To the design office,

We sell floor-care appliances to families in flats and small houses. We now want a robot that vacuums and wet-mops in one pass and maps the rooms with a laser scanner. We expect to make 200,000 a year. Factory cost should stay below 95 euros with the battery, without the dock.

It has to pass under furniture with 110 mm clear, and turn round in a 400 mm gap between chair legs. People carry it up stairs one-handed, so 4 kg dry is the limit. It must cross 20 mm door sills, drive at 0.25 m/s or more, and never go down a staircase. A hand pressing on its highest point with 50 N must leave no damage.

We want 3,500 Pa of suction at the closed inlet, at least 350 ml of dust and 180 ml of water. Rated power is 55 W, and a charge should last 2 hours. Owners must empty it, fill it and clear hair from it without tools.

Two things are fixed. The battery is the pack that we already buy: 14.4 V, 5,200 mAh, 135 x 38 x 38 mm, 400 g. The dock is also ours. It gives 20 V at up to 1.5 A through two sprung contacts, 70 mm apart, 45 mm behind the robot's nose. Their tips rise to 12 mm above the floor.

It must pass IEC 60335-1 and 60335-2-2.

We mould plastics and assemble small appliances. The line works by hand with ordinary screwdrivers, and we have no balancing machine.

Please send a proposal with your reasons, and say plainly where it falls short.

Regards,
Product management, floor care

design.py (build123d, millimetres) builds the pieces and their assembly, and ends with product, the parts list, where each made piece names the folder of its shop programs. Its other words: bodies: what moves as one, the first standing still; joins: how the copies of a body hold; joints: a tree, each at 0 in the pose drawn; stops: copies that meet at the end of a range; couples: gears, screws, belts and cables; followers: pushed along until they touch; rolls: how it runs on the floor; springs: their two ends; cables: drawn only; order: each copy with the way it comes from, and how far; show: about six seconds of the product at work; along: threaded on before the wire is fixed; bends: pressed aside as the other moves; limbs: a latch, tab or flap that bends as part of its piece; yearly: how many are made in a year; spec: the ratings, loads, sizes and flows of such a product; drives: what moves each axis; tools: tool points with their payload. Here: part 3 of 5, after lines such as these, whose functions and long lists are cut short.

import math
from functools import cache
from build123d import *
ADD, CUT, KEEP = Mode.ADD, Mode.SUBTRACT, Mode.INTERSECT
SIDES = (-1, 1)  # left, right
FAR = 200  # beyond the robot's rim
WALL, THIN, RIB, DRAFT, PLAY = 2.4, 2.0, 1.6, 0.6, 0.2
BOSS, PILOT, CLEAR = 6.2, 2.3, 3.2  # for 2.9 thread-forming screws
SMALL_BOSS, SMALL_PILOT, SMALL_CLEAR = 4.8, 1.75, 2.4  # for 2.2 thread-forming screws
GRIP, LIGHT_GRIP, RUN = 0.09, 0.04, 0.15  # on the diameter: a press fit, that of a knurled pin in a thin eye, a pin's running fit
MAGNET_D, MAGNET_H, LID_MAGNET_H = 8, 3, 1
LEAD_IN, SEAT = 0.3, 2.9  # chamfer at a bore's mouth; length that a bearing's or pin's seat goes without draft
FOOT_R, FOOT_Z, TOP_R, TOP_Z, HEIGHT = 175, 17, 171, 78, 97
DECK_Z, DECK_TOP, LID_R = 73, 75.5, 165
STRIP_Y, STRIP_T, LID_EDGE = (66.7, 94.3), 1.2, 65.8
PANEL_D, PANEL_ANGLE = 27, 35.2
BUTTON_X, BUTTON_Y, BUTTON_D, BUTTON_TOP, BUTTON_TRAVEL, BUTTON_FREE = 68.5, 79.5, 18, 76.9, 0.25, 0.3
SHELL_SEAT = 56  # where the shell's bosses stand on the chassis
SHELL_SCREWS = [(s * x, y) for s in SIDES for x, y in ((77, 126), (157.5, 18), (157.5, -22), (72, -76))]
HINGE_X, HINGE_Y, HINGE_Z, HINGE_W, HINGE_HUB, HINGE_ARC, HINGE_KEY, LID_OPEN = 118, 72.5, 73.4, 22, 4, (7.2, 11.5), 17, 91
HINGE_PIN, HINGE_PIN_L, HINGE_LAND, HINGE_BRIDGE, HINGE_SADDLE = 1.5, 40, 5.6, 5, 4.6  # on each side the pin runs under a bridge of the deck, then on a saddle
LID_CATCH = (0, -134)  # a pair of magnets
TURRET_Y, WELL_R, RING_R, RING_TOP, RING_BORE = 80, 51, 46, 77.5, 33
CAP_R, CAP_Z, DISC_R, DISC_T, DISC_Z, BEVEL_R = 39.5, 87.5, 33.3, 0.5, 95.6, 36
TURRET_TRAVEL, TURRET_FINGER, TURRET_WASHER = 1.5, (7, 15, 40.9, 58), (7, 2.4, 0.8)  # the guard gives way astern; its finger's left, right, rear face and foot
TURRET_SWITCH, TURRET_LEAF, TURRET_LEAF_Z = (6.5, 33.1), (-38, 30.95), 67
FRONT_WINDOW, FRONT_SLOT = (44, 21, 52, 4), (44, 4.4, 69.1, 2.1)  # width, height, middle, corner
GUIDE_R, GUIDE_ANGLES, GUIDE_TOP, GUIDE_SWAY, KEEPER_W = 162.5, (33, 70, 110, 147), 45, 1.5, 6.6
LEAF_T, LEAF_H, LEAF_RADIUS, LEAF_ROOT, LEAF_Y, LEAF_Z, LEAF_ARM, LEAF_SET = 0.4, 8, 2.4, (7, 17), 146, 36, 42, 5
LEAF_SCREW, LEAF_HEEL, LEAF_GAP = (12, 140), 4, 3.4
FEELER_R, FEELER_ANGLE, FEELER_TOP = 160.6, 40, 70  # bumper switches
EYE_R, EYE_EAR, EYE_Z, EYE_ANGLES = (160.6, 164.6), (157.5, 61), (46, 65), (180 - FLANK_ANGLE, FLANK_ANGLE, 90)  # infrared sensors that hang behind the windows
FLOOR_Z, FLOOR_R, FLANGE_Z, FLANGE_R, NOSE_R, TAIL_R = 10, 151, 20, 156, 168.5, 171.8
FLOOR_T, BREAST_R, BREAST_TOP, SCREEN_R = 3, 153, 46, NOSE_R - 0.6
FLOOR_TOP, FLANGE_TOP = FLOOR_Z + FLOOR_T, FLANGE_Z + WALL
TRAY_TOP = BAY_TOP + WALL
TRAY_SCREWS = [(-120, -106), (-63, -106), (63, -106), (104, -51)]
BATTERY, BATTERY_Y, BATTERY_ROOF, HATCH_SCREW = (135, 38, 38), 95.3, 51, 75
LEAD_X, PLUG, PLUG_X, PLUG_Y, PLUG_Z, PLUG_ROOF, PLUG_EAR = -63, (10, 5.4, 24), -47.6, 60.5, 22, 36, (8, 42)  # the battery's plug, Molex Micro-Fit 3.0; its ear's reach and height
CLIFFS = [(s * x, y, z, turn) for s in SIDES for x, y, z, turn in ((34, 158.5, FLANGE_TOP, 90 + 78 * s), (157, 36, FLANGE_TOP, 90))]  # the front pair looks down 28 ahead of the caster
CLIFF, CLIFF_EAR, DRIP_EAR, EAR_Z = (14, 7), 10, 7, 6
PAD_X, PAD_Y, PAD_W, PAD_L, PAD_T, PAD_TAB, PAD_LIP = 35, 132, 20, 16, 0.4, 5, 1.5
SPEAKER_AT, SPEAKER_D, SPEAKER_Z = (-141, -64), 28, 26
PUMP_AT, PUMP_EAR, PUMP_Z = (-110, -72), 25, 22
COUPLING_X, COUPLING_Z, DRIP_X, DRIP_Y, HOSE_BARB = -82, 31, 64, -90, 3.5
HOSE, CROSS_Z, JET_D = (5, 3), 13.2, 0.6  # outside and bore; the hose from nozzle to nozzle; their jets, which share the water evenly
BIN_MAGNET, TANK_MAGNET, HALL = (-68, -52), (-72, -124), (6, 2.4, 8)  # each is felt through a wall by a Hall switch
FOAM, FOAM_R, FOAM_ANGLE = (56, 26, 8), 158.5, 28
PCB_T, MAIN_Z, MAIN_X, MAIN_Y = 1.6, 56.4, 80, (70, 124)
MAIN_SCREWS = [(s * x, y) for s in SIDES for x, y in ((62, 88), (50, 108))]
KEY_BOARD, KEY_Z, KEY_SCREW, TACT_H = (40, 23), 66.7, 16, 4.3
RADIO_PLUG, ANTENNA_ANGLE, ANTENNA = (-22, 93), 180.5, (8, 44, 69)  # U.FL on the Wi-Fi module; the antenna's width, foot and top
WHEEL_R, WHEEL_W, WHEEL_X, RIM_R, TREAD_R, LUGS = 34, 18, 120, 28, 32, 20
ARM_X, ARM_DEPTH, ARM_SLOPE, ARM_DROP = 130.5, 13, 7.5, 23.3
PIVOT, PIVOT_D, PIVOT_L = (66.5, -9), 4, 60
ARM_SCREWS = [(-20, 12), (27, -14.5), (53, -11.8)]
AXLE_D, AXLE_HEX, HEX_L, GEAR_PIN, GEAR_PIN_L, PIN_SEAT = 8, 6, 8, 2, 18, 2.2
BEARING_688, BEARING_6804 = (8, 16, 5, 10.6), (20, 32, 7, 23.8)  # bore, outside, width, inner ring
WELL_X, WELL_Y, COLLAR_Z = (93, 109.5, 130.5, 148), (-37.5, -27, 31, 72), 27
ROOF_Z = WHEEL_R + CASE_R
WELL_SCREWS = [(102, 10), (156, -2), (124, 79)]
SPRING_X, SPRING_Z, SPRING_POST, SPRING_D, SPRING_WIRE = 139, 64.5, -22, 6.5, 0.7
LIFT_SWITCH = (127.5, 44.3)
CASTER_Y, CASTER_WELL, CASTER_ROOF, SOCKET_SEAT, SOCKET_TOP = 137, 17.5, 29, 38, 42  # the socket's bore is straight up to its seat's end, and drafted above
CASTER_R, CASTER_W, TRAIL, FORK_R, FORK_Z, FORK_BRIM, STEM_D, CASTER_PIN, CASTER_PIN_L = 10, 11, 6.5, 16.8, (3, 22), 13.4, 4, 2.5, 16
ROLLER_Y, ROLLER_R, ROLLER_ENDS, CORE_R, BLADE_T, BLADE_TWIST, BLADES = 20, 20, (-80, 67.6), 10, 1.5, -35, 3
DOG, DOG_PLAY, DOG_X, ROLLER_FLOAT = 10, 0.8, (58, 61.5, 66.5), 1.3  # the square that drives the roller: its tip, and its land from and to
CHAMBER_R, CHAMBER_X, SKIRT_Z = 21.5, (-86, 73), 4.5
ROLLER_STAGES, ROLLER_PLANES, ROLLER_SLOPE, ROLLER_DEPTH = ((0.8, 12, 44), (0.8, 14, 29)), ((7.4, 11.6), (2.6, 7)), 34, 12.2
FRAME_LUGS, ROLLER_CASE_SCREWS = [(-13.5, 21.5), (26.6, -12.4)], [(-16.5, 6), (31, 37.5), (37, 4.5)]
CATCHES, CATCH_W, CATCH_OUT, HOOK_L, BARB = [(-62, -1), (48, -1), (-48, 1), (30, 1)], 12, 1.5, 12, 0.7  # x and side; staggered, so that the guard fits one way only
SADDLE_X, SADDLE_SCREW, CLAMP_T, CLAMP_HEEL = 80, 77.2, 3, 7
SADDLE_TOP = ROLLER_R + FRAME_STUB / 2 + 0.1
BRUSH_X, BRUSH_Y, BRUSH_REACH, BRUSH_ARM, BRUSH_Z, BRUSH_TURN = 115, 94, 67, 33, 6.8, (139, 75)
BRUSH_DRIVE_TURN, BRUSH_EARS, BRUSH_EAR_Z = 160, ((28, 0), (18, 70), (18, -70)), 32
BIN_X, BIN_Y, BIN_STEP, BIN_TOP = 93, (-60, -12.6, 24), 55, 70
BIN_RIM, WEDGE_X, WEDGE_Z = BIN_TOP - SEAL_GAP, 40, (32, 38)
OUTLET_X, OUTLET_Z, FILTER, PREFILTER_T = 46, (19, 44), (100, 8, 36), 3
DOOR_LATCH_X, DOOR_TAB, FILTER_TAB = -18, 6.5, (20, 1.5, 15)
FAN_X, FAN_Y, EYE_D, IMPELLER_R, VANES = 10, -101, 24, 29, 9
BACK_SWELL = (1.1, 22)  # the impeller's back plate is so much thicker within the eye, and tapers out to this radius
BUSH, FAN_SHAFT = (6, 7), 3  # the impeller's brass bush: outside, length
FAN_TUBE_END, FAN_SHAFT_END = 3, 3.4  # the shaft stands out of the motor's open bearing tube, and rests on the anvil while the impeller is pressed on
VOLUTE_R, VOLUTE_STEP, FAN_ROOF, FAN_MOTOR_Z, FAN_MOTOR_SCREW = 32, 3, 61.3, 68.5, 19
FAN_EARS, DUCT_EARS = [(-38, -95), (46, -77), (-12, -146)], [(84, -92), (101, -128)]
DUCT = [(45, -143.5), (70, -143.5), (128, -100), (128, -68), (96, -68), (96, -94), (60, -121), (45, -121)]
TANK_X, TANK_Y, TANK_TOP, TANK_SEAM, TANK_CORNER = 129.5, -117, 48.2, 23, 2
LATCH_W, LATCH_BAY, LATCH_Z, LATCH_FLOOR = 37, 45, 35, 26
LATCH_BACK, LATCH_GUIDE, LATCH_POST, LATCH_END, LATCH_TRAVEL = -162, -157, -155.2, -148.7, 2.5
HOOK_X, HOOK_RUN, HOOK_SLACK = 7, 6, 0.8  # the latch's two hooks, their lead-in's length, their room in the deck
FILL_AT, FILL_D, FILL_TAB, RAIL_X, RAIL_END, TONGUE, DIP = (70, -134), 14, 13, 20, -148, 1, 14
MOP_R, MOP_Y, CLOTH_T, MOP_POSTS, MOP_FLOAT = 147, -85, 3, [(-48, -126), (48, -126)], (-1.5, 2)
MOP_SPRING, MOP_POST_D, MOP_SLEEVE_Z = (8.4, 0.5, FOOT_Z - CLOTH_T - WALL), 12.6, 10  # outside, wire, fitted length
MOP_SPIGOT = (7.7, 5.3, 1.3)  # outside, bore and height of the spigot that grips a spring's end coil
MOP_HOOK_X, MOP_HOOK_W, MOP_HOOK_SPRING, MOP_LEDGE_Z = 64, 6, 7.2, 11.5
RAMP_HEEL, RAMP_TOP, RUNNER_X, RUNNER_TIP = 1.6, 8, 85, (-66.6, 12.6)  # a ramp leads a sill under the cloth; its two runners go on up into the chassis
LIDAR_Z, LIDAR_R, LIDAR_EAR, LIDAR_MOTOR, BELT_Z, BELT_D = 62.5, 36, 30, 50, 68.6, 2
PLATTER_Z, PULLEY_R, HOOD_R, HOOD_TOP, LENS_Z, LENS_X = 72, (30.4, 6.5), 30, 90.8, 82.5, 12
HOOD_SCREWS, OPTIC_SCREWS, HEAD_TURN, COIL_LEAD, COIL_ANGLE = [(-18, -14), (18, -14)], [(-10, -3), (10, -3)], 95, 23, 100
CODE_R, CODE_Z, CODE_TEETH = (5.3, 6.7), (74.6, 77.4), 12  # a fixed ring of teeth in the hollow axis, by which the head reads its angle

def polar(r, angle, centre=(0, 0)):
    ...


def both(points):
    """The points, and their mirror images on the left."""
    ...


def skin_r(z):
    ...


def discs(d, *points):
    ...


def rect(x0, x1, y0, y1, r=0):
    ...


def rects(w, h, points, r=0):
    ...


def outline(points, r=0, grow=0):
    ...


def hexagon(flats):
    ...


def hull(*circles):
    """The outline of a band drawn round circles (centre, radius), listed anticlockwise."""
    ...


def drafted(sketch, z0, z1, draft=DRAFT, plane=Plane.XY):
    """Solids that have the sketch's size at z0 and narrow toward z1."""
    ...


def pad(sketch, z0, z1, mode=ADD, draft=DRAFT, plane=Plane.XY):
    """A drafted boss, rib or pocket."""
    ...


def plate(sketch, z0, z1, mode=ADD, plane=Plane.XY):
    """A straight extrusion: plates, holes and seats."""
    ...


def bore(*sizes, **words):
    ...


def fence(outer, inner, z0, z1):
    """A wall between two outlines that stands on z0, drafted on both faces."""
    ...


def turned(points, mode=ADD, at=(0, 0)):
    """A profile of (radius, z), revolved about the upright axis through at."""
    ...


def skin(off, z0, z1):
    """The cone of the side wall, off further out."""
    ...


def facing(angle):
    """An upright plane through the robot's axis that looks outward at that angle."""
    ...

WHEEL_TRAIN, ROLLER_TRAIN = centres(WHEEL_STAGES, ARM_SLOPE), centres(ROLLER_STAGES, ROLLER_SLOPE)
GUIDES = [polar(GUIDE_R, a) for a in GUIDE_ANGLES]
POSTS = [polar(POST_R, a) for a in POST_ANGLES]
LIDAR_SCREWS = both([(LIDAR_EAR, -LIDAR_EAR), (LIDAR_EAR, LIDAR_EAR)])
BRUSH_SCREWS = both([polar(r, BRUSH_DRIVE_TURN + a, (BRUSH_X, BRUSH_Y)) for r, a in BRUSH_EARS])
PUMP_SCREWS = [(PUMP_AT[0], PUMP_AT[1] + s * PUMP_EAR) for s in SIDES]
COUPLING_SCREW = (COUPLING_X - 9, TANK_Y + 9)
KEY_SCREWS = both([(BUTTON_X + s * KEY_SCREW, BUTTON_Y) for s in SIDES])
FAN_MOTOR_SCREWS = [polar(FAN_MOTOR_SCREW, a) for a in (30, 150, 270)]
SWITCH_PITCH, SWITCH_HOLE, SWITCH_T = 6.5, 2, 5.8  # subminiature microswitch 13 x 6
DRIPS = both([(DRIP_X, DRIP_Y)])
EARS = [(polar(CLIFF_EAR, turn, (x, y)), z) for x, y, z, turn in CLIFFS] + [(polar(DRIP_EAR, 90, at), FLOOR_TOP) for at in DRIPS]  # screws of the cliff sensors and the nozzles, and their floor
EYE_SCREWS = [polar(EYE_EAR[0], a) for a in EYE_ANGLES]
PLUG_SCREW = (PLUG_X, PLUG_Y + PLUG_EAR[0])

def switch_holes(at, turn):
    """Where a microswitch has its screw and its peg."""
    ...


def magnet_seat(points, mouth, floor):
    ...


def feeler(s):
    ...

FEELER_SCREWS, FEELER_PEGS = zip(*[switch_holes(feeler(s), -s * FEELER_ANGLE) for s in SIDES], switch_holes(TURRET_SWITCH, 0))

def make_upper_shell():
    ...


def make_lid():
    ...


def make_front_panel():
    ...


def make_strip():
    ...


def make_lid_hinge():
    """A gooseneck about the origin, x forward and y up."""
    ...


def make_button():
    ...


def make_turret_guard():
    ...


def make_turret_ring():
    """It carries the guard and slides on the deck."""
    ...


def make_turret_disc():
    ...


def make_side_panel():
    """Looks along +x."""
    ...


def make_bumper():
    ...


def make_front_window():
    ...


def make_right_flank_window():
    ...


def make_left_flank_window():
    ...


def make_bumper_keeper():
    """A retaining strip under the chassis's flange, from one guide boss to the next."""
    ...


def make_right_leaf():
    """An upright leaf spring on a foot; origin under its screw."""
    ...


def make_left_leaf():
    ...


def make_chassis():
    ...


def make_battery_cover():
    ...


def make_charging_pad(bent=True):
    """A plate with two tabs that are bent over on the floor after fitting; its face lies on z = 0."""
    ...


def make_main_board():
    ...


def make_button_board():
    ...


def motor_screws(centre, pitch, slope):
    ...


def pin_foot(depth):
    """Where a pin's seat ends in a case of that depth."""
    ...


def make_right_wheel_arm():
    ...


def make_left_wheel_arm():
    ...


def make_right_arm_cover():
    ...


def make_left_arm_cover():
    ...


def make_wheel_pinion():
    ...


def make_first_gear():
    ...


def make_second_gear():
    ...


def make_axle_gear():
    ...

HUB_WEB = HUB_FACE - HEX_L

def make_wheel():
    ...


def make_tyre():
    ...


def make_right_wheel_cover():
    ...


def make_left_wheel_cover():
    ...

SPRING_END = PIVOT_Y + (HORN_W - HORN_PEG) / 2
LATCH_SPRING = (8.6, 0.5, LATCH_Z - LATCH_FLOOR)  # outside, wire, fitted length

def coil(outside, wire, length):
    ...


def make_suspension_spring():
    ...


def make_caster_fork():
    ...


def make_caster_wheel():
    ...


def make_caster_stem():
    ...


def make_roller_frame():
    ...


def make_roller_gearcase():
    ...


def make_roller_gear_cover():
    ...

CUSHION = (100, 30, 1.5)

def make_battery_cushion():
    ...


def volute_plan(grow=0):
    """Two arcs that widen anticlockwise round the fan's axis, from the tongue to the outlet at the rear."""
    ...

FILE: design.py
@cache
def make_fan_housing():
    """Origin under the fan's axis."""
    end, rear, front = DUCT[0][0] - FAN_X - 0.1, DUCT[0][1] - FAN_Y, DUCT[-1][1] - FAN_Y
    ears, top = [(x - FAN_X, y - FAN_Y) for x, y in FAN_EARS], FAN_ROOF + THIN
    with BuildPart() as housing:
        pad(volute_plan(THIN), top, TRAY_TOP)
        pad(rect(0, end, rear, front), top, TRAY_TOP)
        pad(volute_plan(), TRAY_TOP, FAN_ROOF, CUT)
        pad(rect(0, end + 2, rear + 2.4, front - THIN), TRAY_TOP, FAN_ROOF, CUT)
        for ear in ears:
            plate(hull((ear, 3.5), ((ear[0] / 2, ear[1] / 2), 6)), FAN_ROOF, top)
        pad(discs(31.6), top, FAN_MOTOR_Z)
        pad(discs(SMALL_BOSS + 0.2, *FAN_MOTOR_SCREWS), top, FAN_MOTOR_Z)
        pad(rects(RIB, 3, [(0, -16)]), top, FAN_MOTOR_Z - 1)
        pad(discs(28), FAN_MOTOR_Z, FAN_ROOF, CUT)
        add([drafted(rect(12, 18, -3, 3), FAN_MOTOR_Z, top + THIN)[0].rotate(Axis.Z, 90 + 120 * k) for k in range(3)], mode=CUT)  # cooling air for the motor
        bore(SMALL_PILOT, FAN_MOTOR_Z, FAN_ROOF + 1, FAN_MOTOR_SCREWS)
        plate(discs(SMALL_CLEAR, *ears), FAN_ROOF, top, CUT)
    return housing.part


@cache
def make_exhaust_duct():
    top = FAN_ROOF + THIN
    passage = [(x - 10 if x == DUCT[0][0] else x, y) for x, y in DUCT]
    with BuildPart() as duct:
        pad(outline(DUCT), top, TRAY_TOP)
        pad(outline(passage, grow=-THIN), TRAY_TOP, FAN_ROOF, CUT)
        for (x, y), (u, v) in zip(DUCT_EARS, ((7, -9), (-6, 8))):
            plate(hull(((x, y), 3.5), ((x + u, y + v), 5)), FAN_ROOF, top)
        plate(discs(SMALL_CLEAR, *DUCT_EARS), FAN_ROOF, top, CUT)
    return duct.part


BUSH_Z = FAN_ROOF - 0.8 - BUSH[1]

def make_impeller_bush():
    with BuildPart() as bush:
        plate(discs(BUSH[0]) - discs(FAN_SHAFT - 0.02), BUSH_Z, BUSH_Z + BUSH[1])
    return bush.part


@cache
def make_impeller():
    """Moulded over a knurled brass bush."""
    foot, back, eye, (swell, reach) = TRAY_TOP + 0.7, FAN_ROOF - 2.3, BUSH[0] / 2, BACK_SWELL
    with BuildPart() as impeller:
        turned([(eye, BUSH_Z + 1), (eye + 1.8, BUSH_Z + 1), (eye + 2, back - swell - 1), (eye + 3.5, back - swell), (EYE_D / 2, back - swell), (reach, back),
                (IMPELLER_R, back), (IMPELLER_R, back + 1.5), (eye, back + 1.5)])
        with BuildSketch(mode=Mode.PRIVATE) as vane:  # curved backward for a fan that turns anticlockwise
            SlotArc(Edge.make_three_point_arc(polar(EYE_D / 2, 0), polar(20.5, -33), polar(IMPELLER_R - 0.9, -55)), 1.3)
        add([drafted(vane.sketch, back, foot)[0].rotate(Axis.Z, 360 * k / VANES) for k in range(VANES)])
    return impeller.part


# ---------------------------------------------------------------- water tank and mop

def tank_solid(inset, z0, z1):
    """The tank's outside, so much further in."""
    return skin(-inset, z0, z1) & drafted(rect(-TANK_X + inset, TANK_X - inset, -FAR, TANK_Y - inset), z0, z1)[0]


def valve_hole():
    return discs(8, (COUPLING_X, COUPLING_Z))


def plug_recess(grow=0):
    """Round the filler, with room for the plug's tab and a fingernail."""
    return hull((FILL_AT, FILL_D / 2 + 3 + grow), (polar(FILL_TAB + 2, 180, FILL_AT), 6 + grow))


def trough(half, floor, r):
    """A drafted channel from the rim inward, with round corners at its floor."""
    lean = HEIGHT * math.tan(math.radians(DRAFT))
    return drafted(outline([(-half, floor), (half, floor), (half + lean, floor + HEIGHT), (-half - lean, floor + HEIGHT)], r), 0, FAR, 0, Plane.XZ)[0]


@cache
def make_water_tank():
    half = LATCH_BAY / 2
    with BuildPart() as tank:
        add(tank_solid(0, TANK_SEAM, TANK_TOP))
        with BuildPart(mode=Mode.PRIVATE) as water:
            add(tank_solid(THIN, TANK_SEAM, TANK_TOP - THIN))
            pad(rect(-half - 0.3, half + 0.3, -FAR, LATCH_END + THIN), TANK_TOP, LATCH_FLOOR - THIN, CUT)
            plate(plug_recess(THIN), TANK_TOP - 2 * THIN, TANK_TOP, CUT)
        add(water.part, mode=CUT)
        add(drafted(rect(-half + THIN, half - THIN, -FAR, LATCH_END), TANK_TOP, LATCH_FLOOR)[0] & trough(half - THIN - 0.25, LATCH_FLOOR, TANK_CORNER), mode=CUT)
        pad(discs(BOSS, (0, LATCH_POST)), LATCH_FLOOR, LATCH_Z + THIN)  # post for the latch
        bore(PILOT, LATCH_Z + THIN, LATCH_FLOOR, [(0, LATCH_POST)])
        pad(rects(RIB, 9, both([(12, LATCH_END - 4)])), LATCH_FLOOR, LATCH_Z - LATCH_TRAVEL)  # the latch's stops
        pad(rects(THIN + 0.6, THIN, both([(LATCH_W / 2 + 1.5, LATCH_GUIDE + s * (THIN + 0.02)) for s in SIDES])), LATCH_FLOOR, TANK_TOP - 0.4)  # its guides
        add(tank_solid(TONGUE - 0.05, TANK_SEAM, TANK_SEAM + TONGUE), mode=CUT)  # step for the weld
        plate(plug_recess(), TANK_TOP - THIN, TANK_TOP, CUT)
        plate(discs(FILL_D, FILL_AT), TANK_SEAM, TANK_TOP, CUT)
        plate(valve_hole(), -TANK_Y - 1, -TANK_Y + 3, CUT, Plane.XZ)
    return tank.part


@cache
def make_tank_base():
    floor = FOOT_Z + WALL
    with BuildPart() as base:
        add(tank_solid(TONGUE, TANK_SEAM, TANK_SEAM + TONGUE - 0.1))  # tongue for the weld
        for inset, top, foot, mode in ((0, TANK_SEAM, FOOT_Z, ADD), (WALL, TANK_SEAM + TONGUE, floor, CUT)):
            r = skin_r(TANK_SEAM) + 0.3 - inset
            add(drafted(discs(2 * r), top, foot)[0] & drafted(rect(-TANK_X + inset, TANK_X - inset, -FAR, TANK_Y - inset), top, foot)[0], mode=mode)
        pad(rects(THIN, TANK_Y - 1 - RAIL_END, both([(RAIL_X + WALL / 2 + 0.1 + THIN / 2, (TANK_Y - 1 + RAIL_END) / 2)])), FOOT_Z, FLOOR_TOP + 1.2)  # guides
        pad(discs(MAGNET_D + 3, TANK_MAGNET), floor, FOOT_Z + MAGNET_H + THIN)
        magnet_seat([TANK_MAGNET], FOOT_Z, FOOT_Z + MAGNET_H)
        for s, (x, y) in zip(SIDES, MOP_POSTS):  # sleeves that take the mop's drag, and ledges for its hooks
            fence(discs(MOP_POST_D + 3.8, (x, y)), discs(MOP_POST_D + 0.4, (x, y)), FOOT_Z, MOP_SLEEVE_Z)
            pad(rect(s * (MOP_HOOK_X - 3.4), s * (MOP_HOOK_X - 1.2), y - MOP_HOOK_W / 2 - 1, y + MOP_HOOK_W / 2 + 1), FOOT_Z, MOP_SLEEVE_Z)
            plate(rect(s * (MOP_HOOK_X - 2), s * (MOP_HOOK_X - PLAY), y - MOP_HOOK_W / 2 - 0.5, y + MOP_HOOK_W / 2 + 0.5), MOP_SLEEVE_Z, MOP_LEDGE_Z)
    return base.part


@cache
def make_tank_latch():
    half, tip = LATCH_W / 2, TANK_TOP + LATCH_TRAVEL - 0.2
    with BuildPart() as latch:
        pad(rect(-half, half, -FAR, LATCH_BACK + THIN), LATCH_Z, TANK_TOP - 0.2)
        add(skin(-0.2, LATCH_Z, TANK_TOP), mode=KEEP)
        add(drafted(rect(-half + THIN, half - THIN, -FAR, LATCH_BACK, 2), TANK_TOP, LATCH_Z + THIN)[0] & trough(half - THIN - 0.15, LATCH_Z + THIN, 1.5), mode=CUT)
        lip = skin(-0.5, LATCH_Z + THIN, LATCH_Z + 4).cut(*drafted(discs(2 * skin_r(LATCH_Z) - 5), LATCH_Z + 4, LATCH_Z))
        add(lip & drafted(rect(-half + 1, half - 1, -FAR, 0), LATCH_Z, TANK_TOP, 0)[0])  # for the finger
        plate(rect(-half + 0.2, half - 0.2, LATCH_BACK, LATCH_END - 0.6, 1), LATCH_Z, LATCH_Z + THIN)  # tail, tongues and hooks
        pad(rects(THIN - 0.4, LATCH_GUIDE - LATCH_BACK, both([(half - 1.1, (LATCH_GUIDE + LATCH_BACK + THIN) / 2 - 0.1)])), LATCH_Z, TANK_TOP - 0.2)
        add(trough(half + 0.02, LATCH_Z, THIN), mode=KEEP)
        pad(rects(THIN + 1, THIN, both([(half + 0.1, LATCH_GUIDE)])), LATCH_Z, TANK_TOP - 0.2)
        plate(discs(BOSS + 0.6, (0, LATCH_POST)), LATCH_Z, LATCH_Z + THIN, CUT)
        hook = outline([(LATCH_BACK + 1, LATCH_Z + 1), (LATCH_BACK + HOOK_RUN + 0.2, LATCH_Z + 1), (LATCH_BACK + HOOK_RUN, TANK_TOP - 0.2), (LATCH_BACK + 0.6, tip), (LATCH_BACK, tip),
                        (LATCH_BACK, TANK_TOP - 0.2), (LATCH_BACK + 1, TANK_TOP - 0.2)])
        add([drafted(hook, -FAR, FAR, 0, Plane.YZ)[0] & drafted(rects(WALL, 2 * FAR, [(s * HOOK_X, 0)]), LATCH_Z, tip)[0] for s in SIDES])
    return latch.part


@cache
def make_latch_spring():
    return coil(*LATCH_SPRING)


@cache
def make_tank_plug():
    r = FILL_D / 2
    with BuildPart() as plug:
        turned([(0, 1.8), (r + 2.6, 1.8), (r + 2.6, 0), (r + 0.3, 0), (r + 0.3, -4), (r - 0.6, -5), (r - 1.8, -5), (r - 1.7, 0), (0, 0)])
        plate(rect(-FILL_TAB - 3, -r, -3.5, 3.5, 3), 0, 1.8)
        plate(discs(0.8), 0, 1.8, CUT)  # lets air in as the pump draws
    return plug.part


@cache
def make_tank_grommet():
    """It seals the tank's wall, the coupling's probe and the check valve's spigot."""
    with BuildPart() as grommet:
        turned([(1.8, 0), (2.3, -0.7), (5, -0.7), (5, 0), (4.4, 0), (4.4, THIN), (5, THIN), (5, 2.8), (3.7, 4.5), (3.6, 10), (1.8, 10)])
    return grommet.part


def mop_plan():
    with BuildSketch() as sketch:
        Circle(MOP_R)
        add(rect(-FAR, FAR, -FAR, MOP_Y), mode=KEEP)
        fillet(sketch.vertices(), 5)
    return sketch.sketch


def mop_windows():
    return rects(RIB, MOP_HOOK_W + 2, both([(MOP_HOOK_X - RIB / 2, MOP_POSTS[0][1])]))


def ramp_sole():
    """The underside of the mop's nose, from the cloth's edge to the runners' tips."""
    return [(MOP_Y + PLAY, CLOTH_T), (MOP_Y + PLAY, RAMP_HEEL), (MOP_Y + 1.4, RAMP_HEEL), (RUNNER_TIP[0], RUNNER_TIP[1] - 0.8)]


@cache
def make_mop_plate():
    """Each nozzle drips through a well onto the cloth's leading edge."""
    top, high, (tip, peak), catch = CLOTH_T + WALL, FOOT_Z - MOP_FLOAT[1], RUNNER_TIP, MOP_LEDGE_Z - MOP_FLOAT[0]
    *sole, (_, chin) = ramp_sole()
    heel, half, foot = sole[-1][0], math.sqrt(MOP_R ** 2 - MOP_Y ** 2) - 4, [(MOP_Y - 0.5, top), (MOP_Y - 0.5, CLOTH_T), *sole]
    brow = heel + (tip - heel) * (RAMP_TOP - 0.8 - RAMP_HEEL) / (chin - RAMP_HEEL)
    with BuildPart() as mop:
        plate(mop_plan(), CLOTH_T, top)
        plate(outline([*foot, (brow, RAMP_TOP - 0.8), (brow, RAMP_TOP), (brow - 3.4, RAMP_TOP), (heel + 2, top)]), -half, half, plane=Plane.YZ)
        runner = outline([*foot, (tip, chin), (tip, peak), (tip - 3, peak)])
        add([drafted(runner, -FAR, FAR, 0, Plane.YZ)[0] & drafted(rects(WALL, 2 * FAR, [(s * RUNNER_X, 0)]), RAMP_HEEL, peak)[0] for s in SIDES])
        plate(rects(23, 8.4, DRIPS, 4), top, top + 1.2)
        plate(rects(20, 5.4, DRIPS, 2.5), CLOTH_T, top + 1.2, CUT)
        pad(discs(MOP_POST_D + 0.1, *MOP_POSTS), top, high)
        pad(discs(MOP_SPRING[0] + 0.7, *MOP_POSTS), high, top, CUT)
        outer, inner, crest = MOP_SPIGOT[0] / 2, MOP_SPIGOT[1] / 2, top + MOP_SPIGOT[2]
        for post in MOP_POSTS:
            turned([(inner, top), (outer, top), (outer, crest - LEAD_IN), (outer - LEAD_IN, crest), (inner + 0.1, crest)], at=post)
        plate(mop_windows(), CLOTH_T, top, CUT)
        hook = [(0, top), (1.2, top), (1.05, high), (0.2, high), (-PLAY - BARB, catch + 0.4), (-PLAY - BARB, catch), (-0.08, catch)]  # a fingernail springs it off its ledge
        for s, (_, y) in zip(SIDES, MOP_POSTS):
            add(drafted(outline([(s * (MOP_HOOK_X + x), z) for x, z in hook][::s]), -FAR, FAR, 0, Plane.XZ)[0] & drafted(rects(2 * FAR, MOP_HOOK_W, [(0, y)]), top, high)[0])
    return mop.part


@cache
def make_mop_spring():
    return coil(*MOP_SPRING)


@cache
def make_mop_cloth():
    with BuildPart() as cloth:
        plate(mop_plan(), 0, CLOTH_T)
    return cloth.part


# ---------------------------------------------------------------- lidar; origin on the floor under its axis

LIDAR_TOP, PLATTER_TOP = LIDAR_Z + THIN, PLATTER_Z + 1.8


@cache
def make_lidar_base():
    _, outside, width, _ = BEARING_6804
    motor = (0, LIDAR_MOTOR)
    with BuildPart() as base:
        plate(hull(((0, 0), LIDAR_R), (motor, 14)), LIDAR_Z, LIDAR_TOP)
        for ear in LIDAR_SCREWS:
            plate(hull((ear, 4.5), ((ear[0] / 2, ear[1] / 2), 9)), LIDAR_Z, LIDAR_TOP)
        pad(discs(outside + 4.2), LIDAR_TOP, LIDAR_TOP + width - 0.5)
        bore(outside - GRIP, LIDAR_TOP + width - 0.5, LIDAR_TOP, grips=True)
        pad(discs(outside - 3.4), LIDAR_TOP, LIDAR_TOP - 0.6, CUT)
        pad(discs(2 * CODE_R[1] + 0.3), LIDAR_Z, CODE_Z[1])
        pad(discs(2 * CODE_R[0]), CODE_Z[1], LIDAR_Z, CUT)  # the head sends its data down this tube by light
        gaps = [drafted(rect(0, 10, -0.7, 0.7 + 0.8 * (k == 0)), CODE_Z[1], CODE_Z[0], 1)[0].rotate(Axis.Z, 360 * k / CODE_TEETH) for k in range(CODE_TEETH)]  # the wide one is the index
        add(gaps, mode=CUT)
        plate(discs(CLEAR, *LIDAR_SCREWS), LIDAR_Z, LIDAR_TOP, CUT)
        plate(discs(6.1, motor), LIDAR_Z, LIDAR_TOP, CUT)
        plate(discs(2.2, *both([(8.5, LIDAR_MOTOR)])), LIDAR_Z, LIDAR_TOP, CUT)
        plate(discs(7, polar(COIL_LEAD, COIL_ANGLE)), LIDAR_Z, LIDAR_TOP, CUT)  # passes the coil's plug, JST GH of 2 poles
    return base.part


def belt_groove(r):
    revolve(Plane.XZ * hull(((r + 0.05 * BELT_D, BELT_Z), 0.55 * BELT_D), ((r + 3, BELT_Z), 0.8 * BELT_D)), Axis.Z, mode=CUT)


@cache
def make_lidar_platter():
    inside, _, width, ring = BEARING_6804
    r = (inside + GRIP) / 2
    rim, foot, seat = PULLEY_R[0] + 0.8, BELT_Z - 2.2, LIDAR_TOP + width
    with BuildPart() as platter:
        turned([(r - 1.9, LIDAR_TOP), (r - 0.4, LIDAR_TOP), (r - 0.09, LIDAR_TOP + 0.5), (r, seat - SEAT), (r, seat), (ring / 2 - 0.5, seat), (ring / 2 - 0.3, PLATTER_Z),
                (rim - 3.6, PLATTER_Z), (rim - 3.5, foot), (rim, foot), (rim, PLATTER_TOP), (r - 2, PLATTER_TOP)])
        belt_groove(PULLEY_R[0])
        plate(discs(3.2, (0, -COIL_LEAD)), PLATTER_Z, PLATTER_TOP, CUT)  # way for the pick-up coil's wires
        for points, top in ((HOOD_SCREWS, HOOD_TOP - RIB), (OPTIC_SCREWS, PLATTER_TOP + 6)):
            pad(discs(SMALL_BOSS, *points), PLATTER_TOP, top)
            bore(SMALL_PILOT, top, PLATTER_TOP - 0.5, points)
    return platter.part


def lens_notches():
    return drafted(rects(12, 20, both([(LENS_X, HOOD_R - 2)])), PLATTER_TOP, LENS_Z + 5, 2)


@cache
def make_lidar_hood():
    with BuildPart() as hood:
        pad(discs(2 * HOOD_R), PLATTER_TOP, HOOD_TOP)
        fillet(hood.edges().group_by(Axis.Z)[-1], 1.5)
        pad(discs(2 * (HOOD_R - RIB)), PLATTER_TOP, HOOD_TOP - RIB, CUT)
        add(lens_notches(), mode=CUT)
        plate(discs(SMALL_CLEAR, *HOOD_SCREWS), HOOD_TOP - RIB, HOOD_TOP, CUT)
    return hood.part


@cache
def make_lidar_pulley():
    eye = (2 - GRIP) / 2
    with BuildPart() as pulley:
        turned([(eye, BELT_Z - 2), (PULLEY_R[1] + 0.8, BELT_Z - 2), (PULLEY_R[1] + 0.8, BELT_Z + 2), (4.2, BELT_Z + 2), (4.1, BELT_Z - 0.6),
                (2.5, BELT_Z - 0.6), (2.4, BELT_Z + 2), (eye, BELT_Z + 2)])
        belt_groove(PULLEY_R[1])
    return pulley.part


# ---------------------------------------------------------------- bought parts

def pan_screw(d, length, head, high, point):
    with BuildPart() as screw:
        turned([(0, -length), (0.3 if point > 1 else d / 2 - point, -length), (d / 2, point - length), (d / 2, 0), (head / 2, 0), (head / 2, 0.55 * high), (0.31 * head, high), (0, high)])
        for turn in (0, 90):  # cross recess
            plate(Rot(0, 0, turn) * rects(0.5 * head, 0.12 * head, [(0, 0)]), 0.5 * high, high, CUT)
    return screw.part


def dowel(d, length):
    with BuildPart() as pin:
        turned([(0, 0), (0.4 * d, 0), (d / 2, d / 10), (d / 2, length - d / 10), (0.4 * d, length), (0, length)])
    return pin.part


def tube(outside, inside, length):
    with BuildPart() as ring:
        plate(discs(outside) - discs(inside), 0, length)
    return ring.part


def inner_ring(size):
    return tube(size[3], size[0], size[2])


def outer_ring(size):
    return tube(size[1], size[3] + 0.1, size[2])


def make_clip():
    with BuildPart() as clip:  # DIN 6799 3.2
        plate(discs(7) - discs(3.2) - rect(0, 4, -1.35, 1.35), 0, 0.6)
    return clip.part


def can_motor(d, length, boss, shaft, pitch, thread, tabs):
    """A brushed motor: its face on z = 0, its screws along x."""
    with BuildPart() as motor:
        plate(discs(d), 3 - length, 0)
        fillet(motor.edges().group_by(Axis.Z)[-1], 0.9)
        plate(discs(d - 1), -length, 3 - length)
        plate(discs(boss[0]), 0, boss[1])
        plate(discs(boss[0]), -length - 1, -length)
        plate(rects(2.6, 0.4, [(0, s * d / 3) for s in SIDES]), -length - tabs, -length)
        plate(discs(shaft + 0.04), -length - 1, boss[1], CUT)
        plate(discs(thread, *both([(pitch / 2, 0)])), -3.6, 0, CUT)
    return motor.part


def make_wheel_motor():
    with BuildPart() as motor:
        add(can_motor(24.4, 30.8, (6.45, 1.7), 2, 17, 3, 1.2))
        plate(discs(24) - discs(7), -33, -31.8)  # the encoder's board, with two Hall sensors
        plate(rects(3, 1.6, [(0, 9), (0, -9)]), -35.5, -33)
    return motor.part


def shaft_of(d, z0, z1, magnet=0):
    with BuildPart() as rotor:
        plate(discs(d), z0, z1)
        if magnet:
            plate(discs(magnet), z0, z0 + 2.4)
    return rotor.part


def make_fan_stator():
    with BuildPart() as stator:
        plate(hull(*[(p, 4) for p in FAN_MOTOR_SCREWS]), 0, PCB_T)
        plate(discs(32), 0, PCB_T)
        plate(discs(SMALL_CLEAR, *FAN_MOTOR_SCREWS), 0, PCB_T, CUT)
        plate(discs(8), -6.4, FAN_TUBE_END)  # tube with two ball bearings
        plate(discs(8) + Sketch([(Rot(0, 0, 40 * k) * rect(0, 10.6, -2.2, 2.2)).face() for k in range(9)]), -5.6, -1.4)
        plate(rect(-5, 5, 8, 13), PCB_T, 3.4)  # socket
        plate(discs(3.04), -7, FAN_TUBE_END, CUT)
    return stator.part


def make_fan_rotor():
    with BuildPart() as rotor:
        turned([(0, FAN_SHAFT_END), (1.5, FAN_SHAFT_END), (1.5, -6.6), (11.1, -6.6), (11.1, -0.8), (13, -0.8), (13, -8), (1.5, -8), (1.5, -15.5), (0, -15.5)])
    return rotor.part


def make_brush_drive():
    ears = [polar(*ear) for ear in BRUSH_EARS]
    with BuildPart() as drive:
        plate(hull(((0, 0), 13), ((9, 0), 13)), FLANGE_TOP + 1.1, BRUSH_EAR_Z + THIN)
        for ear in ears:
            plate(hull((ear, 3.5), ((8, 0), 7)), BRUSH_EAR_Z, BRUSH_EAR_Z + THIN)
        plate(discs(CLEAR, *ears), BRUSH_EAR_Z, BRUSH_EAR_Z + THIN, CUT)
        plate(discs(24.4, (9, 0)), BRUSH_EAR_Z + THIN, 53)
        plate(rects(2.6, 0.4, [(9, s * 8) for s in SIDES]), 53, 55.5)
        plate(discs(9), BRUSH_Z + 9.3, FLANGE_TOP + 1.1)  # bush and felt seal
        plate(discs(4.06), 0, 30, CUT)
    return drive.part


def make_brush_shaft():
    with BuildPart() as shaft:
        plate(hexagon(5), BRUSH_Z + 1.6, BRUSH_Z + 9.1)
        plate(discs(4), BRUSH_Z + 9.1, 29.9)
        plate(discs(3), BRUSH_Z + 1.6, BRUSH_Z + 8.4, CUT)
    return shaft.part


LEVER_HINGE = (-5.4, 5.3, SWITCH_T / 2)


def make_switch_case():
    with BuildPart() as case:
        plate(rect(-6.4, 6.4, -1.5, 5, 0.4), 0, SWITCH_T)
        plate(discs(SWITCH_HOLE, *switch_holes((0, 0), 0)), 0, SWITCH_T, CUT)
        plate(discs(1.3, LEVER_HINGE[:2]), 1.2, 4.6, CUT)
        plate(rects(0.5, 3.5, [(x, -3.25) for x in (-5.08, 0, 5.08)]), 2.3, 3.5)
    return case.part


def make_switch_lever():
    with BuildPart() as lever:
        plate(Pos(*LEVER_HINGE[:2]) * Rot(0, 0, 12.5) * (discs(1.2) + rect(0, 10.8, -0.15, 0.15)), 1.3, 4.5)
    return lever.part


def make_tact_body():
    with BuildPart() as body:
        plate(rects(6, 6, [(0, 0)]), 0, 3.5)
        plate(rects(9, 0.7, [(0, s * 2.25) for s in SIDES]), 0, 0.3)
        plate(discs(3.7), 2.2, 3.5, CUT)
    return body.part


def screw_ear(root, at, z):
    plate(hull((root, 2.4), (at, 2.6)), z, z + THIN)
    plate(discs(SMALL_CLEAR, at), z, z + THIN, CUT)


def make_magnet(high):
    with BuildPart() as magnet:
        plate(discs(MAGNET_D), 0, high)
        chamfer(magnet.edges().filter_by(GeomType.CIRCLE), 0.15)
    return magnet.part


def make_battery_plug():
    with BuildPart() as plug:
        plate(rects(*PLUG[:2], [(0, 0)]), PLUG_Z, PLUG_Z + PLUG[2])
        screw_ear((0, 0), (0, PLUG_EAR[0]), PLUG_EAR[1])
    return plug.part


def make_cliff_sensor():
    with BuildPart() as sensor:
        plate(rects(*CLIFF, [(0, 0)], 1), -WALL, EAR_Z + THIN)
        screw_ear((0, 0), (CLIFF_EAR, 0), EAR_Z)
        plate(discs(4, *both([(3.2, 0)])), -WALL, -1.6, CUT)
    return sensor.part


def make_infrared_sensor():
    """Looks along +x."""
    with BuildPart() as sensor:
        plate(rect(*EYE_R, -6, 6, 1), *EYE_Z)
        screw_ear((EYE_R[0] + 1, 0), (EYE_EAR[0], 0), EYE_EAR[1])
        plate(discs(4, *both([(3, FRONT_WINDOW[2] - 1)])), EYE_R[1] - 0.8, EYE_R[1], CUT, Plane.YZ)
    return sensor.part


def make_hall_switch():
    with BuildPart() as switch:
        plate(rect(-HALL[0] / 2, HALL[0] / 2, 0, HALL[1], 0.5), 0, HALL[2])
        chamfer(switch.faces().sort_by(Axis.Z)[-1].edges(), 0.3)
    return switch.part


def make_antenna():
    """A flexible foil on the inside of the left screen; looks along +x."""
    (w, foot, top), slope = ANTENNA, math.tan(math.radians(DRAFT))
    with BuildPart() as antenna:
        turned([(SCREEN_R - WALL + (z - FLANGE_Z) * slope - t, z) for z, t in ((foot, 0.4), (foot, 0), (top, 0), (top, 0.4))])
        plate(rect(0, FAR, -w / 2, w / 2), foot, top, KEEP)
    return antenna.part


def make_speaker():
    r = SPEAKER_D / 2
    with BuildPart() as speaker:
        turned([(0, -3.6), (7, -3.6), (7, -1.6), (r - 2, 0), (r, 0), (r, 1.4), (r - 1.5, 1.4), (4, 0), (0, 0.6)])
    return speaker.part


PUMP_PORTS = ((-12, COUPLING_Z - PUMP_Z), (-18, -2))  # inlet, outlet: y and z from the pump's origin


def make_pump():
    with BuildPart() as pump:
        plate(rect(-10, 10, -21, -5, 2), -4.5, 13)
        plate(discs(19, (0, 3)), -19, 5, plane=Plane.XZ)
        plate(rects(8, 2 * PUMP_EAR + 8, [(0, 0)], 3.9), 0, THIN)
        plate(discs(CLEAR, *[(0, s * PUMP_EAR) for s in SIDES]), 0, THIN, CUT)
        plate(discs(HOSE_BARB, *PUMP_PORTS), 0, 16, plane=Plane.YZ)
        plate(discs(1.8, *PUMP_PORTS), 4, 16, CUT, Plane.YZ)
        plate(hull(*[(port, 1.5) for port in PUMP_PORTS]), 2, 5, CUT, Plane.YZ)  # the diaphragm's chamber
    return pump.part


HOSE_BEND, HOSE_X = 12, PUMP_AT[0] + 11  # where the hoses end on the pump's barbs


def make_suction_hose():
    y = PUMP_AT[1] + PUMP_PORTS[0][0]
    with BuildPart() as hose:
        with BuildLine(Plane.XY.offset(COUPLING_Z)) as way:
            FilletPolyline((COUPLING_X, TANK_Y + 12.5), (COUPLING_X, y), (HOSE_X, y), radius=HOSE_BEND)
        sweep(Plane(way.wire() @ 0, z_dir=way.wire() % 0) * (discs(HOSE[0]) - discs(HOSE[1])), way.wire())
    return hose.part


def make_coupling():
    """The probe that enters the tank's grommet; origin on its axis at the tank's face."""
    ear = (COUPLING_SCREW[0] - COUPLING_X, COUPLING_SCREW[1] - TANK_Y)
    with BuildPart() as coupling:
        plate(rect(-3.9, 3.9, 0.9, 12), -4, 4)
        plate(hull((ear, 3.5), ((0, ear[1]), 3.5)), -4, -2)
        plate(discs(CLEAR, ear), -4, -2, CUT)
        plate(discs(4), -0.9, 5.5, plane=Plane.XZ)
        plate(discs(HOSE_BARB), -17, -12, plane=Plane.XZ)
        plate(discs(1.8), -17, 5.5, CUT, Plane.XZ)
    return coupling.part


def make_check_valve():
    """With its dip tube and strainer; origin on its axis at the tank's face."""
    foot = FOOT_Z + WALL + 0.8 - COUPLING_Z
    with BuildPart() as valve:
        plate(discs(4), 6, 10.1, plane=Plane.XZ)
        plate(discs(8), 10.1, DIP + 4, plane=Plane.XZ)
        plate(discs(4, (0, -DIP)), foot, 0)
        plate(discs(8, (0, -DIP)), foot, foot + 2)
        plate(discs(2), 6, DIP + 1.5, CUT, Plane.XZ)
        plate(discs(1.8, (0, -DIP)), foot, 0, CUT)
    return valve.part


def make_nozzle(side):
    """The left one is a tee, with the pump's hose and the cross hose; the right one ends the line."""
    feed, cross = PUMP_Z + PUMP_PORTS[1][1] - FLOOR_TOP, CROSS_Z - FLOOR_TOP
    with BuildPart() as nozzle:
        plate(discs(5), -FLOOR_T - 0.5, feed + 2.5)
        screw_ear((0, 0), (0, DRIP_EAR), EAR_Z)
        barbs = [(cross, -side * 6.2), (feed, -9)] if side < 0 else [(cross, -side * 6.2)]
        for high, reach in barbs:
            plate(discs(HOSE_BARB, (0, high)), 0, reach, plane=Plane.YZ)
            plate(discs(1.8, (0, high)), 0, reach, CUT, Plane.YZ)
        plate(discs(1.8), 0.5 - FLOOR_T, barbs[-1][0] + 0.9, CUT)
        plate(discs(JET_D), -FLOOR_T - 0.5, 0, CUT)
    return nozzle.part


def make_battery():
    w, d, h = BATTERY
    with BuildPart() as pack:  # 4 x 2 cells 18650 in a sleeve
        plate(rects(d, h, [(0, h / 2)], 9.4), -w / 2, w / 2, plane=Plane.YZ)
        plate(discs(2.4, (0, 0), (0, h), (-d / 2, h / 2), (d / 2, h / 2)), -w / 2, w / 2, CUT, Plane.YZ)
    return pack.part


def make_filter():
    w, deep, high = FILTER
    pleats = [(x - w / 2, 1 + (deep - 2) * (k % 2)) for k, x in enumerate(range(2, w - 1, 4))]
    with BuildPart() as cartridge:
        plate(rect(-w / 2, w / 2, 0, high) - rect(2.5 - w / 2, w / 2 - 2.5, 2.5, high - 2.5), -deep, 0, plane=Plane.XZ)
        plate(outline([(x, y - 0.4) for x, y in pleats] + [(x, y + 0.4) for x, y in pleats[::-1]]), 2, high - 2)
        plate(rect(-FILTER_TAB[0] / 2, FILTER_TAB[0] / 2, deep - FILTER_TAB[1], deep), high, high + FILTER_TAB[2])  # pull tab
        plate(rects(FILTER_TAB[0] - 6, 7, [(0, high + FILTER_TAB[2] - 6)], 3), -deep, 0, CUT, Plane.XZ)
    return cartridge.part


def make_ranger():
    seat = PLATTER_TOP + 6
    with BuildPart() as ranger:
        plate(rect(-19, 19, 3, 13), PLATTER_TOP, LENS_Z + 6)
        plate(rect(-8, 8, 3, 13), PLATTER_TOP, LENS_Z - 1, CUT)
        plate(rect(-2.5, 2.5, -CODE_R[1] - 2.3, 3), seat, seat + 1.2)
        plate(rects(3, 1.4, [(0, 1.4 - CODE_R[0]), (0, -CODE_R[1] - 1.4)]), CODE_Z[0] + 0.4, seat)
        plate(discs(3), CODE_Z[1] - 1, seat)
        plate(rect(-20, 20, 1.8, 3), seat, LENS_Z + 6.4)
        plate(rects(7, 9.5, [(x, y + 1.2) for x, y in OPTIC_SCREWS], 1), seat, seat + THIN)
        plate(discs(SMALL_CLEAR, *OPTIC_SCREWS), seat, seat + THIN, CUT)
        plate(discs(6, (-LENS_X, LENS_Z)), -22, -13, plane=Plane.XZ)
        plate(discs(10, (LENS_X, LENS_Z)), -22, -13, plane=Plane.XZ)
    return ranger.part


def make_belt():
    with BuildPart() as belt:
        path = hull(((0, 0), PULLEY_R[0]), ((0, LIDAR_MOTOR), PULLEY_R[1])).face().outer_wire()
        sweep(Plane(path @ 0, z_dir=path % 0) * discs(BELT_D), path, is_frenet=False)
    return belt.part


# ---------------------------------------------------------------- places

UP, DOWN, RIGHT, LEFT, AHEAD, ASTERN = [0, 0, 1], [0, 0, -1], [1, 0, 0], [-1, 0, 0], [0, 1, 0], [0, -1, 0]
HANDS = ((1, "left", -1), (2, "right", 1))  # copy number, name, side


def across(s, x, y, z, turn=0):
    """On an axis across the robot: z points outward on side s, x forward and tilted up by turn."""
    return Plane((s * x, y, z), x_dir=(0, 1, 0), z_dir=(s, 0, 0)).location * Rot(0, 0, s * turn)


def on_arm(s, at=(0, 0), out=0, turn=0):
    return across(s, ARM_X + out, at[0], WHEEL_R + at[1], turn)


def on_case(at=(0, 0), out=0, turn=0):
    return across(1, CHAMBER_X[1] + out, ROLLER_Y + at[0], ROLLER_R + at[1], turn)


def from_above(points, z, base=Location()):
    return [base * Pos(x, y, z) for x, y in points]


def from_below(points, z, base=Location()):
    return [base * Pos(x, y, z) * Rot(180, 0, 0) for x, y in points]


FLIP = Rot(180, 0, 0)
TURRET, FAN, CASTER, FRAME = Pos(0, TURRET_Y, 0), Pos(FAN_X, FAN_Y, 0), Pos(0, CASTER_Y, 0), Pos(0, ROLLER_Y, ROLLER_R)
HEAD = TURRET * Rot(0, 0, HEAD_TURN)
ROLLER = across(1, 0, ROLLER_Y, ROLLER_R, ROLLER_SLOPE)
BRUSHES = [Pos(s * BRUSH_X, BRUSH_Y, 0) * Rot(0, 0, turn) for s, turn in zip(SIDES, BRUSH_TURN)]
BRUSH_DRIVES = [Pos(s * BRUSH_X, BRUSH_Y, 0) * Rot(0, 0, 90 + s * (BRUSH_DRIVE_TURN - 90)) for s in SIDES]
KEYS = both([(BUTTON_X, BUTTON_Y)])
SWITCHES = [Pos(s * LIFT_SWITCH[0], LIFT_SWITCH[1], ROOF_Z + WALL + SWITCH_T * (s < 0)) * Rot(0, 180 * (s < 0), 0) for s in SIDES]
SWITCHES += [Pos(*feeler(s), FEELER_TOP - SWITCH_T) * Rot(0, 0, -s * FEELER_ANGLE) for s in SIDES]
SWITCHES.append(Pos(*TURRET_SWITCH, FEELER_TOP - SWITCH_T))
SWITCH_NAMES = ("left lift switch", "right lift switch", "left bumper switch", "right bumper switch", "turret switch")
HALLS = [(BIN_MAGNET[0], BIN_Y[0] - 1 - WALL - HALL[1]), (TANK_MAGNET[0], TANK_Y + 0.6 + WALL)]
OUTLET_MID = sum(OUTLET_Z) / 2
GASKET_AT = Pos(0, BIN_Y[0] + (BIN_RIM - OUTLET_MID) * math.tan(math.radians(DRAFT)), OUTLET_MID) * Rot(90 + DRAFT, 0, 0)

WHEEL_TURNS = [on_arm(s, out=WHEEL_X - ARM_X, turn=ARM_SLOPE) for s in SIDES]
FOAM_AT = Pos(*polar(FOAM_R - FOAM[2] / 2, -FOAM_ANGLE), FLANGE_TOP + FOAM[1] / 2) * facing(-FOAM_ANGLE).location

# Screws by the job that they do, in the order of their copies
SCREWS = {
    "pump": from_above(PUMP_SCREWS, PUMP_Z + THIN), "coupling": from_above([COUPLING_SCREW], COUPLING_Z - 2),
    "left wheel": [on_arm(-1, out=WHEEL_X - ARM_X + HUB_WEB - WALL) * FLIP], "right wheel": [on_arm(1, out=WHEEL_X - ARM_X + HUB_WEB - WALL) * FLIP],
    "wheel covers": from_above(both(WELL_SCREWS), COLLAR_Z + WALL), "gearcase": [on_case(p, THIN) for p in FRAME_LUGS],
    "clamps": from_above(both([(SADDLE_X, SADDLE_SCREW)]), SADDLE_TOP + CLAMP_T), "brush drives": from_above(BRUSH_SCREWS, BRUSH_EAR_Z + THIN),
    "deck": from_above(TRAY_SCREWS, TRAY_TOP), "lidar": from_below(LIDAR_SCREWS, LIDAR_Z, TURRET), "shell": from_below(SHELL_SCREWS, SHELL_SEAT - WALL),
    "keeper": from_below(GUIDES, FLANGE_Z - PLAY - THIN), "latch": from_above([(0, LATCH_POST)], LATCH_Z + THIN + 0.8),
    "dog": [across(1, DOG_X[0], ROLLER_Y, ROLLER_R) * FLIP]}
SMALL_SCREWS = {
    "left arm": [on_arm(-1, p, ARM_DEPTH + THIN) for p in ARM_SCREWS], "right arm": [on_arm(1, p, ARM_DEPTH + THIN) for p in ARM_SCREWS],
    "gear cover": [on_case(p, ROLLER_DEPTH + THIN) for p in ROLLER_CASE_SCREWS], "fan motor": from_above(FAN_MOTOR_SCREWS, FAN_MOTOR_Z + PCB_T, FAN),
    "fan": from_above(FAN_EARS + DUCT_EARS, FAN_ROOF + THIN), "main board": from_above(MAIN_SCREWS, MAIN_Z + PCB_T),
    "ears": [Pos(*at, z + EAR_Z + THIN) for at, z in EARS], "leaves": from_above(both([LEAF_SCREW]), LEAF_Z + LEAF_T),
    "plug": from_above([PLUG_SCREW], PLUG_EAR[1] + THIN), "button boards": from_below(KEY_SCREWS, KEY_Z),
    "ranger": from_above(OPTIC_SCREWS, PLATTER_TOP + 6 + THIN, HEAD), "hood": from_above(HOOD_SCREWS, HOOD_TOP, HEAD),
    "battery": from_below(both([(HATCH_SCREW, BATTERY_Y)]), FLOOR_Z + THIN),
    "eyes": from_below(EYE_SCREWS, EYE_EAR[1]), "turret leaf": from_below([TURRET_LEAF], TURRET_LEAF_Z - LEAF_T)}
SWITCH_SCREWS = from_above(both(switch_holes(LIFT_SWITCH, 0)[:1]), ROOF_Z + WALL + SWITCH_T) + from_below(FEELER_SCREWS, FEELER_TOP - SWITCH_T)


def copies(piece, *numbers):
    return [f"{piece}-{n}" for n in numbers]


def screws(job):
    piece, jobs = ("Screw", SCREWS) if job in SCREWS else ("Small screw", SMALL_SCREWS)
    first = 1 + sum(len(jobs[k]) for k in list(jobs)[:list(jobs).index(job)])
    return copies(piece, *range(first, first + len(jobs[job])))


if __name__ == "__main__":
    screw, small_screw, guard_screw = pan_screw(2.9, 9.5, 5.5, 2.4, 2.3), pan_screw(2.2, 6.5, 4.2, 1.8, 1.75), pan_screw(2.2, 13, 4.2, 1.8, 1.75)
    switch_screw, magnet = pan_screw(1.6, 10, 3, 1.3, 1.28), make_magnet(MAGNET_H)
    m3, m3_long, m25, m2 = pan_screw(3, 5, 5.6, 2.4, 0.35), pan_screw(3, 8, 5.6, 2.4, 0.35), pan_screw(2.5, 5, 5, 2.1, 0.3), pan_screw(2, 4, 4, 1.6, 0.25)
    gear_pin, pivot_pin, door_pin = dowel(GEAR_PIN, GEAR_PIN_L), dowel(PIVOT_D, PIVOT_L), dowel(GEAR_PIN, 8)
    inner_688, outer_688 = inner_ring(BEARING_688), outer_ring(BEARING_688)
    wheel_motor, wheel_rotor, brush_drive, brush_shaft = make_wheel_motor(), shaft_of(2, -35.8, 5.8, 14), make_brush_drive(), make_brush_shaft()
    switch_case, switch_lever, tact_body, tact_button = make_switch_case(), make_switch_lever(), make_tact_body(), shaft_of(3.5, 2.7, TACT_H)
    cliff_sensor, infrared_sensor = make_cliff_sensor(), make_infrared_sensor()
    bearings = [*[on_arm(s, out=-BEARING_688[2]) for s in SIDES], on_case(out=-BEARING_688[2])]
    assembly = Compound(children=[
        Location() * make_chassis(),  # Chassis-1
        Location() * make_upper_shell(),  # Upper shell-1
        Location() * make_lid(),  # Lid-1
        *[across(1, s * HINGE_X, HINGE_Y, HINGE_Z) * make_lid_hinge() for s in SIDES],  # Lid hinge
        *[across(s, HINGE_X - HINGE_PIN_L / 2, HINGE_Y, HINGE_Z) * dowel(HINGE_PIN, HINGE_PIN_L) for s in SIDES],  # Lid pin
        Pos(*LID_CATCH, DECK_TOP) * make_magnet(LID_MAGNET_H),  # Lid magnet-1
        *[place * magnet for place in from_above([LID_CATCH], DECK_TOP - MAGNET_H) + from_above([TANK_MAGNET], FOOT_Z) + from_above([BIN_MAGNET], FLOOR_TOP)],  # Magnet
        *[place * make_hall_switch() for place in from_above(HALLS, FLOOR_TOP)],  # Hall switch
        Location() * make_front_panel(),  # Front panel-1
        *[Pos(0, 0, DECK_TOP + STRIP_T * (s < 0)) * Rot(0, 180 * (s < 0), 0) * make_strip() for s in SIDES],  # Strip
        *[place * make_button() for place in from_above(KEYS, DECK_Z)],  # Button
        *[place * make_button_board() for place in from_above(KEYS, KEY_Z)],  # Button board
        *[place * tact_body for place in from_above(KEYS, KEY_Z + PCB_T)],  # Tactile switch
        *[place * tact_button for place in from_above(KEYS, KEY_Z + PCB_T)],  # Tactile switch plunger
        TURRET * make_turret_guard(),  # Turret guard-1
        TURRET * make_turret_ring(),  # Turret ring-1
        *[place * tube(*TURRET_WASHER) for place in from_below(POSTS, DECK_Z - PLAY, TURRET)],  # Guard washer
        *[place * guard_screw for place in from_below(POSTS, DECK_Z - PLAY - TURRET_WASHER[2], TURRET)],  # Guard screw
        TURRET * Pos(0, 0, DISC_Z) * make_turret_disc(),  # Turret disc-1
        *[Rot(0, 0, s * (90 - PANEL_ANGLE) - 90) * make_side_panel() for s in SIDES],  # Side panel
        Location() * make_bumper(),  # Bumper-1
        Rot(0, 0, 90) * make_front_window(),  # Front window-1
        Location() * make_left_flank_window(),  # Left flank window-1
        Location() * make_right_flank_window(),  # Right flank window-1
        *[Rot(0, 0, angle) * infrared_sensor for angle in EYE_ANGLES],  # Infrared sensor
        *[Pos(0, 0, FLANGE_Z - PLAY - THIN) * Rot(0, 0, sum(pair) / 2) * make_bumper_keeper() for pair in (GUIDE_ANGLES[:2], GUIDE_ANGLES[2:])],  # Bumper keeper
        Pos(-LEAF_SCREW[0], LEAF_SCREW[1], LEAF_Z) * make_left_leaf(),  # Left leaf spring-1
        Pos(*LEAF_SCREW, LEAF_Z) * make_right_leaf(),  # Right leaf spring-1
        Pos(*TURRET_LEAF, TURRET_LEAF_Z) * Rot(0, 180, 0) * make_left_leaf(),  # Left leaf spring-2
        *[place * switch_case for place in SWITCHES],  # Microswitch
        *[place * switch_lever for place in SWITCHES],  # Microswitch lever
        *[place * switch_screw for place in SWITCH_SCREWS],  # Switch screw
        Pos(0, BATTERY_Y, FLOOR_Z + THIN) * make_battery(),  # Battery-1
        Pos(PLUG_X, PLUG_Y, 0) * make_battery_plug(),  # Battery plug-1
        Pos(0, BATTERY_Y, BATTERY_ROOF - CUSHION[2]) * make_battery_cushion(),  # Battery cushion-1
        Pos(0, 0, FLOOR_Z) * make_battery_cover(),  # Battery cover-1
        *[Pos(s * PAD_X, PAD_Y, FLOOR_Z - PAD_T) * make_charging_pad() for s in SIDES],  # Charging pad
        *[Pos(x, y, z) * Rot(0, 0, turn) * cliff_sensor for x, y, z, turn in CLIFFS],  # Cliff sensor
        Pos(0, 0, MAIN_Z) * make_main_board(),  # Main board-1
        Rot(0, 0, ANTENNA_ANGLE) * make_antenna(),  # Antenna-1
        Pos(*SPEAKER_AT, SPEAKER_Z) * make_speaker(),  # Loudspeaker-1
        on_arm(-1) * make_left_wheel_arm(),  # Left wheel arm-1
        on_arm(1) * make_right_wheel_arm(),  # Right wheel arm-1
        on_arm(-1, out=ARM_DEPTH) * make_left_arm_cover(),  # Left arm cover-1
        on_arm(1, out=ARM_DEPTH) * make_right_arm_cover(),  # Right arm cover-1
        *[on_arm(s, PIVOT, WELL_X[0] - 2.5 - ARM_X) * pivot_pin for s in SIDES],  # Pivot pin
        *[on_arm(s, WHEEL_TRAIN[0], 0, ARM_SLOPE + 90) * wheel_motor for s in SIDES],  # Wheel motor
        *[on_arm(s, WHEEL_TRAIN[0]) * wheel_rotor for s in SIDES],  # Wheel motor rotor
        *[on_arm(s, p, THIN) * m3 for s in SIDES for p in motor_screws(WHEEL_TRAIN[0], 17, ARM_SLOPE)],  # Wheel motor screw
        *[on_arm(s, WHEEL_TRAIN[0], 0, ARM_SLOPE + 180) * make_wheel_pinion() for s in SIDES],  # Wheel pinion
        *[on_arm(s, WHEEL_TRAIN[1], 0, ARM_SLOPE + 180) * make_first_gear() for s in SIDES],  # First gear
        *[on_arm(s, WHEEL_TRAIN[2], 0, ARM_SLOPE + 180) * make_second_gear() for s in SIDES],  # Second gear
        *[on_arm(s, turn=ARM_SLOPE + 180) * make_axle_gear() for s in SIDES],  # Axle gear
        *[place * gear_pin for place in [*[on_arm(s, p, pin_foot(ARM_DEPTH)) for s in SIDES for p in WHEEL_TRAIN[1:3]], on_case(ROLLER_TRAIN[1], pin_foot(ROLLER_DEPTH))]],  # Gear pin
        *[place * inner_688 for place in bearings],  # Axle bearing inner ring
        *[place * outer_688 for place in bearings],  # Axle bearing outer ring
        *[place * make_wheel() for place in WHEEL_TURNS],  # Wheel
        *[place * make_tyre() for place in WHEEL_TURNS],  # Tyre
        Location() * make_left_wheel_cover(),  # Left wheel cover-1
        Location() * make_right_wheel_cover(),  # Right wheel cover-1
        *[Pos(s * SPRING_X, SPRING_END, SPRING_Z) * Rot(90, 0, 0) * make_suspension_spring() for s in SIDES],  # Suspension spring
        CASTER * make_caster_fork(),  # Caster fork-1
        CASTER * Pos(0, 0, FORK_Z[1]) * make_caster_stem(),  # Caster stem-1
        CASTER * Pos(0, 0, SOCKET_TOP + 0.12) * make_clip(),  # Caster clip-1
        across(1, 0, CASTER_Y - TRAIL, CASTER_R) * make_caster_wheel(),  # Caster wheel-1
        across(1, -CASTER_PIN_L / 2, CASTER_Y - TRAIL, CASTER_R) * dowel(CASTER_PIN, CASTER_PIN_L),  # Caster pin-1
        FRAME * make_roller_frame(),  # Roller frame-1
        on_case() * make_roller_gearcase(),  # Roller gearcase-1
        on_case(out=ROLLER_DEPTH) * make_roller_gear_cover(),  # Roller gear cover-1
        on_case(ROLLER_TRAIN[0], 0, ROLLER_SLOPE + 90) * can_motor(27.7, 37.8, (10, 2), 2.3, 16, 2.5, 5),  # Roller motor-1
        on_case(ROLLER_TRAIN[0]) * shaft_of(2.3, -38.5, 12),  # Roller motor rotor-1
        *[on_case(p, THIN) * m25 for p in motor_screws(ROLLER_TRAIN[0], 16, ROLLER_SLOPE)],  # Roller motor screw
